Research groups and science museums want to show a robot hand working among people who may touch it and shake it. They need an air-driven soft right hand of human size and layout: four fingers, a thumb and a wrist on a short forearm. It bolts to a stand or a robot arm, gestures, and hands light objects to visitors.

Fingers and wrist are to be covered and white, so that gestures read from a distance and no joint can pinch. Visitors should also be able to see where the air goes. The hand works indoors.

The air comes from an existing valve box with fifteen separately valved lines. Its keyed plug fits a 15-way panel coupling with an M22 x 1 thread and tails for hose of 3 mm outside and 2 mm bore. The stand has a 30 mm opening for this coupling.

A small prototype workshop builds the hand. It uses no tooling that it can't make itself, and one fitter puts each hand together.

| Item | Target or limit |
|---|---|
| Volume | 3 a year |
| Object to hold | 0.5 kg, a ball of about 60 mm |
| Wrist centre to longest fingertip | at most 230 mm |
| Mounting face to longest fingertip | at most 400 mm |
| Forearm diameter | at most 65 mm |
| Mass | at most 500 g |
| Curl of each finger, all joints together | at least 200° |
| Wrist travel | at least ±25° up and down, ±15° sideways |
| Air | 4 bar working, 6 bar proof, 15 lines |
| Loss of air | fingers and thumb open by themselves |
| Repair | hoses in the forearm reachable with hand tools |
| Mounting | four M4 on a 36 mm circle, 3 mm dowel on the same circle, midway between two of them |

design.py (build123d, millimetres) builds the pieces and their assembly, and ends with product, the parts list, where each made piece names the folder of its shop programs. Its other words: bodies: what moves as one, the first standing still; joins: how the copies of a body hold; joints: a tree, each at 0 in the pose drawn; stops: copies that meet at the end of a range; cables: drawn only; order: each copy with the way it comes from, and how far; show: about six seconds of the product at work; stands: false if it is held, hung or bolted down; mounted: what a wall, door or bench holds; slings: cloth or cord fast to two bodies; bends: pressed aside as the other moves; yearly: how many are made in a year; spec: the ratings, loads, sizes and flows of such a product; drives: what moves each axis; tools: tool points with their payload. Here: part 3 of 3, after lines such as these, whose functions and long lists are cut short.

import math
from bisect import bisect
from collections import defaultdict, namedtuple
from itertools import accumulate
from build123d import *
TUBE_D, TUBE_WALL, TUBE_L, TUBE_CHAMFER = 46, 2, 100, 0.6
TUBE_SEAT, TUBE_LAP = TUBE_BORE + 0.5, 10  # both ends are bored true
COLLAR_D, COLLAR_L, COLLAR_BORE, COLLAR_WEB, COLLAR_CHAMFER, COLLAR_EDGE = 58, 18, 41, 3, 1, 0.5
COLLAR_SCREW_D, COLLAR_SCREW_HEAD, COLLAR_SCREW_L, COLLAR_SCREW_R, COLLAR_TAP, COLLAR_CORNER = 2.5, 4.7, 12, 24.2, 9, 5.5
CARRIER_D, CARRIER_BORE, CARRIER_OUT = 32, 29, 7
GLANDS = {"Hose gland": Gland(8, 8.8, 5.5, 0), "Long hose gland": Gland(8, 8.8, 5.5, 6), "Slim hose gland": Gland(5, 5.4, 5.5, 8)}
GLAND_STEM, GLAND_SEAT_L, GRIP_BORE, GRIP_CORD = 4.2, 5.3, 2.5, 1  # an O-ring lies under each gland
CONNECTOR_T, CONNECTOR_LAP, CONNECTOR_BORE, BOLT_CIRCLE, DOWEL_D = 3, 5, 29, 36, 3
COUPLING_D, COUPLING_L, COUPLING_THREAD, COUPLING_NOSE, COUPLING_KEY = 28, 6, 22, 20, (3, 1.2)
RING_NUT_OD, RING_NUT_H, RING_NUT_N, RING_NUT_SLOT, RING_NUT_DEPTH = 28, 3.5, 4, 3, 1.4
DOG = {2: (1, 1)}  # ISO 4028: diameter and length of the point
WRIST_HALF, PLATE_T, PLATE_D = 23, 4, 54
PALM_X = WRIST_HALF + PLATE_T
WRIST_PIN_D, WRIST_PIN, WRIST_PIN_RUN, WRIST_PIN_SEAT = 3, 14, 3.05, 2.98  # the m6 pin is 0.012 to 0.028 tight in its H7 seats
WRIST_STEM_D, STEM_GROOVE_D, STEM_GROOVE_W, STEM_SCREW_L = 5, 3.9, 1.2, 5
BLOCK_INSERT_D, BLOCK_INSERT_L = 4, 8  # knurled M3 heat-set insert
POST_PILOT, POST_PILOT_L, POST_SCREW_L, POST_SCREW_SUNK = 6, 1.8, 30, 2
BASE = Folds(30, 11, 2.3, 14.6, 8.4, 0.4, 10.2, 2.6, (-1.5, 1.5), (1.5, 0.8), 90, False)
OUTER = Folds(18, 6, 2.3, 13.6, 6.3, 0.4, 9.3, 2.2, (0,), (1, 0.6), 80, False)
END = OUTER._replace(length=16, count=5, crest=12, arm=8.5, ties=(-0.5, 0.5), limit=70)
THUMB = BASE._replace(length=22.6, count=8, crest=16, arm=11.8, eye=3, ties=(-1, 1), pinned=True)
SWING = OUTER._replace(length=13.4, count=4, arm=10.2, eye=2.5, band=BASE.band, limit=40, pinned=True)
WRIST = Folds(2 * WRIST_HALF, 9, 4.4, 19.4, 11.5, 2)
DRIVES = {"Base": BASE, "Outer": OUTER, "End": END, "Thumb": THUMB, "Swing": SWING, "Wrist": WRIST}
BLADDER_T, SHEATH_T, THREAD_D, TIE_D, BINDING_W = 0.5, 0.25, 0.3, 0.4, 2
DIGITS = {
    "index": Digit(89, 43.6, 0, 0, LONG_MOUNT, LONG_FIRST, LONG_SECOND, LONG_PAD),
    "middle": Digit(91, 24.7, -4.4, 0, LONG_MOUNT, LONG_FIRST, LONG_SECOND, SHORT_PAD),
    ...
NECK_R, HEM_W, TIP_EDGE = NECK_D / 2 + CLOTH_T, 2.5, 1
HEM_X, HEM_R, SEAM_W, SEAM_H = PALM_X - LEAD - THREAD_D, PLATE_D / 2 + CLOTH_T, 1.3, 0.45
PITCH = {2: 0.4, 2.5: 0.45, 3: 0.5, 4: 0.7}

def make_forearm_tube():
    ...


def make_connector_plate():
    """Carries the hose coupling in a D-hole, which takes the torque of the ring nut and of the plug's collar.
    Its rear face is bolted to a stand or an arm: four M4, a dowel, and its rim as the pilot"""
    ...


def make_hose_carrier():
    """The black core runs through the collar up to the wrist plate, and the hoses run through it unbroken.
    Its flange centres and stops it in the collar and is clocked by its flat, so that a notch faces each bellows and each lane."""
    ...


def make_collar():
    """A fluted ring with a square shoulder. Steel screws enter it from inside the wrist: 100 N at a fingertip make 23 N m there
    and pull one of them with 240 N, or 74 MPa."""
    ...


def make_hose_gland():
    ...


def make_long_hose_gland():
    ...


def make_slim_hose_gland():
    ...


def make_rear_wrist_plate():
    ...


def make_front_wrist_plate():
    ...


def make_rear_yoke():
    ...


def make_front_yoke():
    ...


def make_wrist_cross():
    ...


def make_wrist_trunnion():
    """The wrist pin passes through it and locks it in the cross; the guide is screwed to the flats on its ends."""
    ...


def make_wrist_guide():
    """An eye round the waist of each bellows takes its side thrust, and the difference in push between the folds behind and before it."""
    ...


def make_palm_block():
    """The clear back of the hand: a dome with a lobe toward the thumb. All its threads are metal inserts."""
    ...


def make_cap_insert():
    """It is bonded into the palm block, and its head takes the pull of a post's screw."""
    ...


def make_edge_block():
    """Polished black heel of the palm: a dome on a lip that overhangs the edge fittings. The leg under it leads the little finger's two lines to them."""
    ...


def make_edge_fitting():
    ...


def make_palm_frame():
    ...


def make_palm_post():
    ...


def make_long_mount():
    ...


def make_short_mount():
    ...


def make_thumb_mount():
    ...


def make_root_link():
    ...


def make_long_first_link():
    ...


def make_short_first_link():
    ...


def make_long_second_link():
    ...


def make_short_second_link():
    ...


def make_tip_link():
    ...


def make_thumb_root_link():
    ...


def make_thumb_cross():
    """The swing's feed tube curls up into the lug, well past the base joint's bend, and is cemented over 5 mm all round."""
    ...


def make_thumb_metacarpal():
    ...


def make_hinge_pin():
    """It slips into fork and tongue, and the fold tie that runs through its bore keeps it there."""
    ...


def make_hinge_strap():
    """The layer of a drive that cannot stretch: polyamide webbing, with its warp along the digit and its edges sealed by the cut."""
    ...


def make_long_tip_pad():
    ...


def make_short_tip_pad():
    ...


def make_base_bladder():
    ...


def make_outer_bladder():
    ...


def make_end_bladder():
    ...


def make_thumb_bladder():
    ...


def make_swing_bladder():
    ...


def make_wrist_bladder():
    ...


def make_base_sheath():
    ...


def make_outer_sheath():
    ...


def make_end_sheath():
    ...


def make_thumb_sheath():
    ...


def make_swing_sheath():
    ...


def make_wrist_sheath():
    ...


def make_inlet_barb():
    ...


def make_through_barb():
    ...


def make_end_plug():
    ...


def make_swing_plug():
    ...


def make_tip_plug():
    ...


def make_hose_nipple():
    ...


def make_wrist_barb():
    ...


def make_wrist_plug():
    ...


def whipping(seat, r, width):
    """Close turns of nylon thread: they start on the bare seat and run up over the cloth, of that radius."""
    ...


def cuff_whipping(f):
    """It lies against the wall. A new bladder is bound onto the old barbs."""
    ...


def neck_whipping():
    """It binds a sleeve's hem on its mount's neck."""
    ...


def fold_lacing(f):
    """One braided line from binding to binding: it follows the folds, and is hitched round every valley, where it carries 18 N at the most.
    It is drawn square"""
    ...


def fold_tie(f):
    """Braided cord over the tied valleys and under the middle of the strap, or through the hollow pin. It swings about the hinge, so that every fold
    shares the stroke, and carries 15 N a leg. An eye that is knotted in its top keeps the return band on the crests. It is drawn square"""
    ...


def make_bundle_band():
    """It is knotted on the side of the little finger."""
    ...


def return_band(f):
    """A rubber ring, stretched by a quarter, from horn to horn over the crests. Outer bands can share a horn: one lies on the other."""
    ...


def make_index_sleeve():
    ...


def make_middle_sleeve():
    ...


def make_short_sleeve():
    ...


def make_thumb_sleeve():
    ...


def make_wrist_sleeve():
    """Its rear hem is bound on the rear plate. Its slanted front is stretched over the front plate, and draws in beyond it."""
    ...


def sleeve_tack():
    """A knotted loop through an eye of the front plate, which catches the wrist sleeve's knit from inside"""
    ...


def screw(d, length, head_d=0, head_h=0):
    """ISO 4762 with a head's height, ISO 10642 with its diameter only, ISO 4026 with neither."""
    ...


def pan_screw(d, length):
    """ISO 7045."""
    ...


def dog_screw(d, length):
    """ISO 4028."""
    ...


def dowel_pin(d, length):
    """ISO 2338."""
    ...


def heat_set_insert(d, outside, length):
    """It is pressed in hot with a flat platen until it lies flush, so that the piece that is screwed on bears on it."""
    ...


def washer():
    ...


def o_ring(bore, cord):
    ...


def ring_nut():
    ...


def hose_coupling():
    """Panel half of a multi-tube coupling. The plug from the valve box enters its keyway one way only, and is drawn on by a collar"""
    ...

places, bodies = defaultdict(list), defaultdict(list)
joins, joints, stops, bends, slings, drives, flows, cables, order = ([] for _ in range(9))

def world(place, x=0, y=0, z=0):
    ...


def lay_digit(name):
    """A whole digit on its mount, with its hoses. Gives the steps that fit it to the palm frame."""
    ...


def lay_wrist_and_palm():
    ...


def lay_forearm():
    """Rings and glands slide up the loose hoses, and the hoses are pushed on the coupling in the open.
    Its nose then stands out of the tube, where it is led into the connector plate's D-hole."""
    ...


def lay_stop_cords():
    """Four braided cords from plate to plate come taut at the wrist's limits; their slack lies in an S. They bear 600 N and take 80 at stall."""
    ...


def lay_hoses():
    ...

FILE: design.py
COLLAR_X = -PALM_X - COLLAR_L
CARRIER_X, CONNECTOR_X = COLLAR_X - CARRIER_OUT - TUBE_LAP, COLLAR_X - TUBE_L
fitting_steps = lay_wrist_and_palm() + [s for name in ("little", "ring", "middle", "index", "thumb") for s in lay_digit(name)] + lay_forearm()
order.extend(fitting_steps)
lay_hoses()
lay_stop_cords()


def hand(index, middle, ring, little, thumb=(0, 0, 0, 0), flexion=0, side=0):
    """A pose, from the base, middle and end angle of each finger, and the thumb's base, swing, middle and end."""
    fingers = {f"{name} {joint}": angle for name, angles in zip(DIGITS, (index, middle, ring, little)) for joint, angle in zip(("base", "middle", "end"), angles)}
    return {**fingers, **dict(zip(("thumb base", "thumb swing", "thumb middle", "thumb end"), thumb)), "wrist flexion": flexion, "wrist side bend": side}


# GRASP has a ball of 60 between the pulps of thumb, index and middle finger, which can each press with about 7 N.
# At a friction of 0.6 it bears 8 N, where the rated 0.5 kg ask 4.9. PINCH has 7 between thumb and index, and is for small, light work.
OPEN = ((0, 0, 0),) * 4
GRASP, GRASP_AT = ((26, 44, 32), (29, 56, 42), (34, 48, 34), (36, 46, 32), (36, SWING.limit, 6, 6)), (122, 49, -68)
PINCH = ((76, 36, 22), (25, 25, 20), (20, 20, 15), (15, 15, 10), (48, SWING.limit, 14, 12))
POINTING = ((0, 0, 0), *((46, 42, 35),) * 3, (20, 5, 40, 35))


def copies(name, piece):
    return [place * piece for place in places[name]]


if __name__ == "__main__":
    assembly = Compound(children=[
        *copies("Forearm tube", make_forearm_tube()),  # Forearm tube
        *copies("Connector plate", make_connector_plate()),  # Connector plate
        *copies("Hose carrier", make_hose_carrier()),  # Hose carrier
        *copies("Collar", make_collar()),  # Collar
        *copies("Hose gland", make_hose_gland()),  # Hose gland
        *copies("Long hose gland", make_long_hose_gland()),  # Long hose gland
        *copies("Slim hose gland", make_slim_hose_gland()),  # Slim hose gland
        *copies("Rear wrist plate", make_rear_wrist_plate()),  # Rear wrist plate
        *copies("Front wrist plate", make_front_wrist_plate()),  # Front wrist plate
        *copies("Rear yoke", make_rear_yoke()),  # Rear yoke
        *copies("Front yoke", make_front_yoke()),  # Front yoke
        *copies("Wrist trunnion", make_wrist_trunnion()),  # Wrist trunnion
        *copies("Wrist cross", make_wrist_cross()),  # Wrist cross
        *copies("Wrist guide", make_wrist_guide()),  # Wrist guide
        *copies("Palm block", make_palm_block()),  # Palm block
        *copies("Cap insert", make_cap_insert()),  # Cap insert
        *copies("Block insert", heat_set_insert(3, BLOCK_INSERT_D, BLOCK_INSERT_L)),  # Block insert
        *copies("Edge block", make_edge_block()),  # Edge block
        *copies("Edge fitting", make_edge_fitting()),  # Edge fitting
        *copies("Palm frame", make_palm_frame()),  # Palm frame
        *copies("Palm post", make_palm_post()),  # Palm post
        *copies("Long mount", make_long_mount()),  # Long mount
        *copies("Short mount", make_short_mount()),  # Short mount
        *copies("Thumb mount", make_thumb_mount()),  # Thumb mount
        *copies("Root link", make_root_link()),  # Root link
        *copies("Long first link", make_long_first_link()),  # Long first link
        *copies("Short first link", make_short_first_link()),  # Short first link
        *copies("Long second link", make_long_second_link()),  # Long second link
        *copies("Short second link", make_short_second_link()),  # Short second link
        *copies("Tip link", make_tip_link()),  # Tip link
        *copies("Thumb root link", make_thumb_root_link()),  # Thumb root link
        *copies("Thumb cross", make_thumb_cross()),  # Thumb cross
        *copies("Thumb metacarpal", make_thumb_metacarpal()),  # Thumb metacarpal
        *copies("Hinge pin", make_hinge_pin()),  # Hinge pin
        *copies("Hinge strap", make_hinge_strap()),  # Hinge strap
        *copies("Long tip pad", make_long_tip_pad()),  # Long tip pad
        *copies("Short tip pad", make_short_tip_pad()),  # Short tip pad
        *copies("Base bladder", make_base_bladder()),  # Base bladder
        *copies("Outer bladder", make_outer_bladder()),  # Outer bladder
        *copies("End bladder", make_end_bladder()),  # End bladder
        *copies("Thumb bladder", make_thumb_bladder()),  # Thumb bladder
        *copies("Swing bladder", make_swing_bladder()),  # Swing bladder
        *copies("Wrist bladder", make_wrist_bladder()),  # Wrist bladder
        *copies("Base sheath", make_base_sheath()),  # Base sheath
        *copies("Outer sheath", make_outer_sheath()),  # Outer sheath
        *copies("End sheath", make_end_sheath()),  # End sheath
        *copies("Thumb sheath", make_thumb_sheath()),  # Thumb sheath
        *copies("Swing sheath", make_swing_sheath()),  # Swing sheath
        *copies("Wrist sheath", make_wrist_sheath()),  # Wrist sheath
        *copies("Inlet barb", make_inlet_barb()),  # Inlet barb
        *copies("Through barb", make_through_barb()),  # Through barb
        *copies("End plug", make_end_plug()),  # End plug
        *copies("Swing plug", make_swing_plug()),  # Swing plug
        *copies("Tip plug", make_tip_plug()),  # Tip plug
        *copies("Hose nipple", make_hose_nipple()),  # Hose nipple
        *copies("Wrist barb", make_wrist_barb()),  # Wrist barb
        *copies("Wrist plug", make_wrist_plug()),  # Wrist plug
        *copies("Base binding", cuff_whipping(BASE)),  # Base binding
        *copies("Outer binding", cuff_whipping(OUTER)),  # Outer binding
        *copies("Wrist binding", cuff_whipping(WRIST)),  # Wrist binding
        *copies("Sleeve binding", neck_whipping()),  # Sleeve binding
        *copies("Hem binding", whipping(PLATE_D / 2, HEM_R, HEM_W)),  # Hem binding
        *copies("Sleeve tack", sleeve_tack()),  # Sleeve tack
        *copies("Base lacing", fold_lacing(BASE)),  # Base lacing
        *copies("Outer lacing", fold_lacing(OUTER)),  # Outer lacing
        *copies("End lacing", fold_lacing(END)),  # End lacing

        *copies("Thumb lacing", fold_lacing(THUMB)),  # Thumb lacing
        *copies("Swing lacing", fold_lacing(SWING)),  # Swing lacing
        *copies("Wrist lacing", fold_lacing(WRIST)),  # Wrist lacing
        *copies("Base fold tie", fold_tie(BASE)),  # Base fold tie
        *copies("Outer fold tie", fold_tie(OUTER)),  # Outer fold tie
        *copies("End fold tie", fold_tie(END)),  # End fold tie
        *copies("Thumb fold tie", fold_tie(THUMB)),  # Thumb fold tie
        *copies("Swing fold tie", fold_tie(SWING)),  # Swing fold tie
        *copies("Base band", return_band(BASE)),  # Base band
        *copies("Outer band", return_band(OUTER)),  # Outer band
        *copies("End band", return_band(END)),  # End band
        *copies("Thumb band", return_band(THUMB)),  # Thumb band
        *copies("Swing band", return_band(SWING)),  # Swing band
        *copies("Bundle band", make_bundle_band()),  # Bundle band
        *copies("Index sleeve", make_index_sleeve()),  # Index sleeve
        *copies("Middle sleeve", make_middle_sleeve()),  # Middle sleeve
        *copies("Short sleeve", make_short_sleeve()),  # Short sleeve
        *copies("Thumb sleeve", make_thumb_sleeve()),  # Thumb sleeve
        *copies("Wrist sleeve", make_wrist_sleeve()),  # Wrist sleeve
        *copies("Hose coupling", hose_coupling()),  # Hose coupling
        *copies("Ring nut", ring_nut()),  # Ring nut
        *copies("Grip ring", o_ring(GRIP_BORE, GRIP_CORD)),  # Grip ring
        *copies("Wrist pin", dowel_pin(WRIST_PIN_D, WRIST_PIN)),  # Wrist pin
        *copies("Tang screw", dog_screw(2, STEM_SCREW_L)),  # Tang screw
        *copies("Stem screw", dog_screw(2, STEM_SCREW_L)),  # Stem screw
        *copies("Rod screw", pan_screw(2.5, 8)),  # Rod screw
        *copies("Yoke screw", screw(2, 10, 4.48)),  # Yoke screw
        *copies("Block screw", screw(3, 12, 6.72)),  # Block screw
        *copies("Collar screw", screw(COLLAR_SCREW_D, COLLAR_SCREW_L, COLLAR_SCREW_HEAD)),  # Collar screw
        *copies("Guide screw", screw(2, 5, 3.8, 2)),  # Guide screw
        *copies("Post screw", pan_screw(3, POST_SCREW_L)),  # Post screw
        *copies("Foot screw", screw(3, 12, 5.5, 3)),  # Foot screw
        *copies("Washer", washer()),  # Washer
    ])


def made(material, finish, *names, **more):
    return {name: {"folder": name.lower().replace(" ", "_"), "material": material, "finish": finish, **more} for name in names}


def thread(grams):
    return {"bought": "nylon thread 0.3 mm, whipped", "material": "nylon", "finish": "white nylon", "grams": grams, "flexible": True}


def braid(d, newtons, grams):
    return {"bought": f"braided UHMWPE cord {d} mm, breaks at {newtons} N, knotted", "material": "fabric", "finish": "white nylon",
            "grams": grams, "flexible": True}


def dog_point(d, length, grams):
    return {"bought": f"set screw with dog point ISO 4028 M{d} x {length}, A2, with locking patch", "material": "stainless steel 304",
            "finish": "stainless steel", "grams": grams,
            "threads": [{"male": True, "d": d, "pitch": PITCH[d], "from": [0, 0, 0], "to": [0, 0, DOG[d][1] - length]}]}


def plastic_screw(kind, d, length, material, finish, grams):
    return {"bought": f"{kind} M{d} x {length}, {material}, natural", "material": material, "finish": finish, "grams": grams,
            "threads": [{"male": True, "d": d, "pitch": PITCH[d], "from": [0, 0, -d], "to": [0, 0, -length]}]}


def rubber_ring(flat_length, width, thick):
    return {"bought": f"rubber band {flat_length} x {width} x {thick}, silicone 40 Shore A", "material": "silicone", "finish": "#ece6d6 rubber",
            "grams": round(2.3e-3 * flat_length * width * thick, 2), "flexible": True}


def fine_thread(male, start, end):
    return [{"male": male, "d": COUPLING_THREAD, "pitch": 1, "from": start, "to": end}]


product = {
    "name": "Air-driven soft robot hand with wrist",
    "yearly": 3,
    "pieces": {
        **made("acrylic", "clear", "Forearm tube", "Collar"),
        **made("PC", "clear", "Palm block", "Palm frame", "Palm post", "Long mount", "Short mount", "Thumb mount"),
        **made("acetal (POM)", "black plastic", "Hose carrier"),
        **made("acetal (POM)", "white plastic", "Wrist barb", "Wrist plug", *GLANDS),
        **made("phenolic laminate", "#d8cfb8 plastic", "Root link", "Long first link", "Short first link", "Long second link", "Short second link", "Tip link",
               "Thumb root link"),
        **made("phenolic laminate", "#14181e glossy plastic", "Edge block"),
        **made("aluminium 6061-T6", "black anodised aluminium", "Rear wrist plate", "Front wrist plate", "Connector plate"),
        **made("aluminium 6061-T6", "aluminium", "Wrist guide", "Thumb cross", "Thumb metacarpal",
               "Inlet barb", "Through barb", "End plug", "Swing plug", "Tip plug"),
        **made("stainless steel 303", "stainless steel", "Wrist cross", "Wrist trunnion", "Hinge pin"),
        **made("phosphor bronze", "bronze", "Rear yoke", "Front yoke"),
        **made("brass C360", "brass", "Hose nipple"),
        **made("brass C360", "chrome", "Cap insert"),
        **made("brass C360", "dark nickel", "Edge fitting"),
        **made("silicone", "white silicone", *[f"{size} bladder" for size in DRIVES], flexible=True),
        **made("silicone", "white silicone", "Long tip pad", "Short tip pad"),
        **made("fabric", "white fabric", "Hinge strap", *[f"{size} sheath" for size in DRIVES], flexible=True),  # tight polyamide weave
        **made("fabric", "white fabric", *[f"{cut} sleeve" for cut in ("Index", "Middle", "Short", "Thumb", "Wrist")]),  # stretch knit
        "Base binding": thread(0.02), "Outer binding": thread(0.02), "Wrist binding": thread(0.04), "Sleeve binding": thread(0.05),
        "Hem binding": thread(0.15), "Sleeve tack": braid(THREAD_D, 150, 0.002),
        **{f"{size} lacing": braid(THREAD_D, 150, 0.02) for size in DRIVES},
        **{f"{size} fold tie": braid(TIE_D, 250, 0.02) for size, f in DRIVES.items() if f.ties},
        "Bundle band": {**rubber_ring(36, 1, 1), "finish": "#c4a49c rubber"},
        **{f"{size} band": rubber_ring(flat, *DRIVES[size].band) for size, flat in (("Base", 33), ("Outer", 23), ("End", 22), ("Thumb", 27), ("Swing", 19))},
        "Tang screw": dog_point(2, STEM_SCREW_L, 0.07), "Stem screw": dog_point(2, STEM_SCREW_L, 0.07),
        "Collar screw": {"bought": f"countersunk screw M{COLLAR_SCREW_D} x {COLLAR_SCREW_L}, A2", "material": "stainless steel 304",
                         "finish": "stainless steel", "grams": 0.4,
                         "threads": [{"male": True, "d": COLLAR_SCREW_D, "pitch": PITCH[COLLAR_SCREW_D],
                                      "from": [0, 0, -COLLAR_SCREW_D], "to": [0, 0, -COLLAR_SCREW_L]}]},
        "Post screw": plastic_screw("pan head screw", 3, POST_SCREW_L, "PC", "clear", 0.3),
        "Block insert": {"bought": f"INSERT M3x{BLOCK_INSERT_L}", "finish": "nickel"},
        "Grip ring": {"bought": f"ORING {GRIP_BORE}x{GRIP_CORD}"},
        "Hose coupling": {"bought": "multi-tube coupling, keyed, 15 ways with barbs for hose 3 x 2, panel half M22x1, 10 bar", "material": "acetal (POM)",
                          "finish": "black plastic", "grams": 15, "threads": fine_thread(True, [0, 0, 0], [-COUPLING_NOSE, 0, 0])},
        "Ring nut": {"bought": "slotted ring or lock nut M22x1, 4 slots, 28 x 3.5", "material": "brass", "finish": "nickel", "grams": 7,
                     "threads": fine_thread(False, [0, 0, 0], [0, 0, RING_NUT_H])},
        **{name: {"bought": size, "finish": "stainless steel"} for name, size in {
            "Wrist pin": f"ISO2338 {WRIST_PIN_D}x{WRIST_PIN}", "Rod screw": "ISO7045 M2.5x8", "Yoke screw": "ISO10642 M2x10", "Block screw": "ISO10642 M3x12",
            "Guide screw": "ISO4762 M2x5", "Foot screw": "ISO4762 M3x12", "Washer": "ISO7089 M3"}.items()},
    },
    "bodies": bodies,
    "joins": joins,
    "joints": joints,
    "stops": stops,
    "slings": slings,  # what is soft and fast to two bodies; bladders, bands and the knitted sleeves also stretch
    "bends": bends,
    # The 18 axes run on 15 air lines, which makes 13 independent motions: a digit's middle and end folds share a line, and four bellows the wrist's two axes.
    "drives": drives,
    "tools": [{"on": "Palm frame-1", "at": world(Pos(), *GRASP_AT), "payload_kg": 0.5}],  # the middle of what the digits hold
    # Supply: oil-free air at 4 bar from a compressor. Regulator, 4.5 bar relief valve, and a fill valve, vent valve and pressure sensor for each line
    # stand in a box of their own; the stop button there vents all lines. Nothing in the hand is electric: it is compliant, and has no angle sensors.
    # Lines: 4 to the wrist bellows, 2 to each finger (base; middle and end together), 3 to the thumb (base; swing; middle and end together).
    # Hoses are pushed on their tails or cemented into the mounts, feed tubes cemented at both ends, stop cords knotted
    "cables": cables,
    # Each hose goes on its tail in the open: on a digit before its mount is slid up the hose, on the edge block before that is screwed on.
    "order": order,
    "show": [
        {"move": hand(*OPEN, thumb=(0, SWING.limit, 0, 0)), "seconds": 0.6},
        {"move": hand(*GRASP), "seconds": 0.9},
        {"move": hand(*GRASP, flexion=-25, side=12), "seconds": 1},
        {"move": hand(*GRASP, flexion=20, side=-12), "seconds": 1.2},
        {"move": hand(*OPEN), "seconds": 0.9},
        {"move": hand(*PINCH), "seconds": 0.7},
        {"move": hand(*OPEN), "seconds": 0.7},
        {"move": hand(*POINTING), "seconds": 0.9},
        {"move": hand(*OPEN), "seconds": 0.8},
    ],
    "stands": False,
    "mounted": ["Connector plate-1"],  # bolted to a stand or an arm
    "spec": {"grams": 368, "mates": [["Connector plate-1", f"PCD {BOLT_CIRCLE}"]], "flows": flows},
}
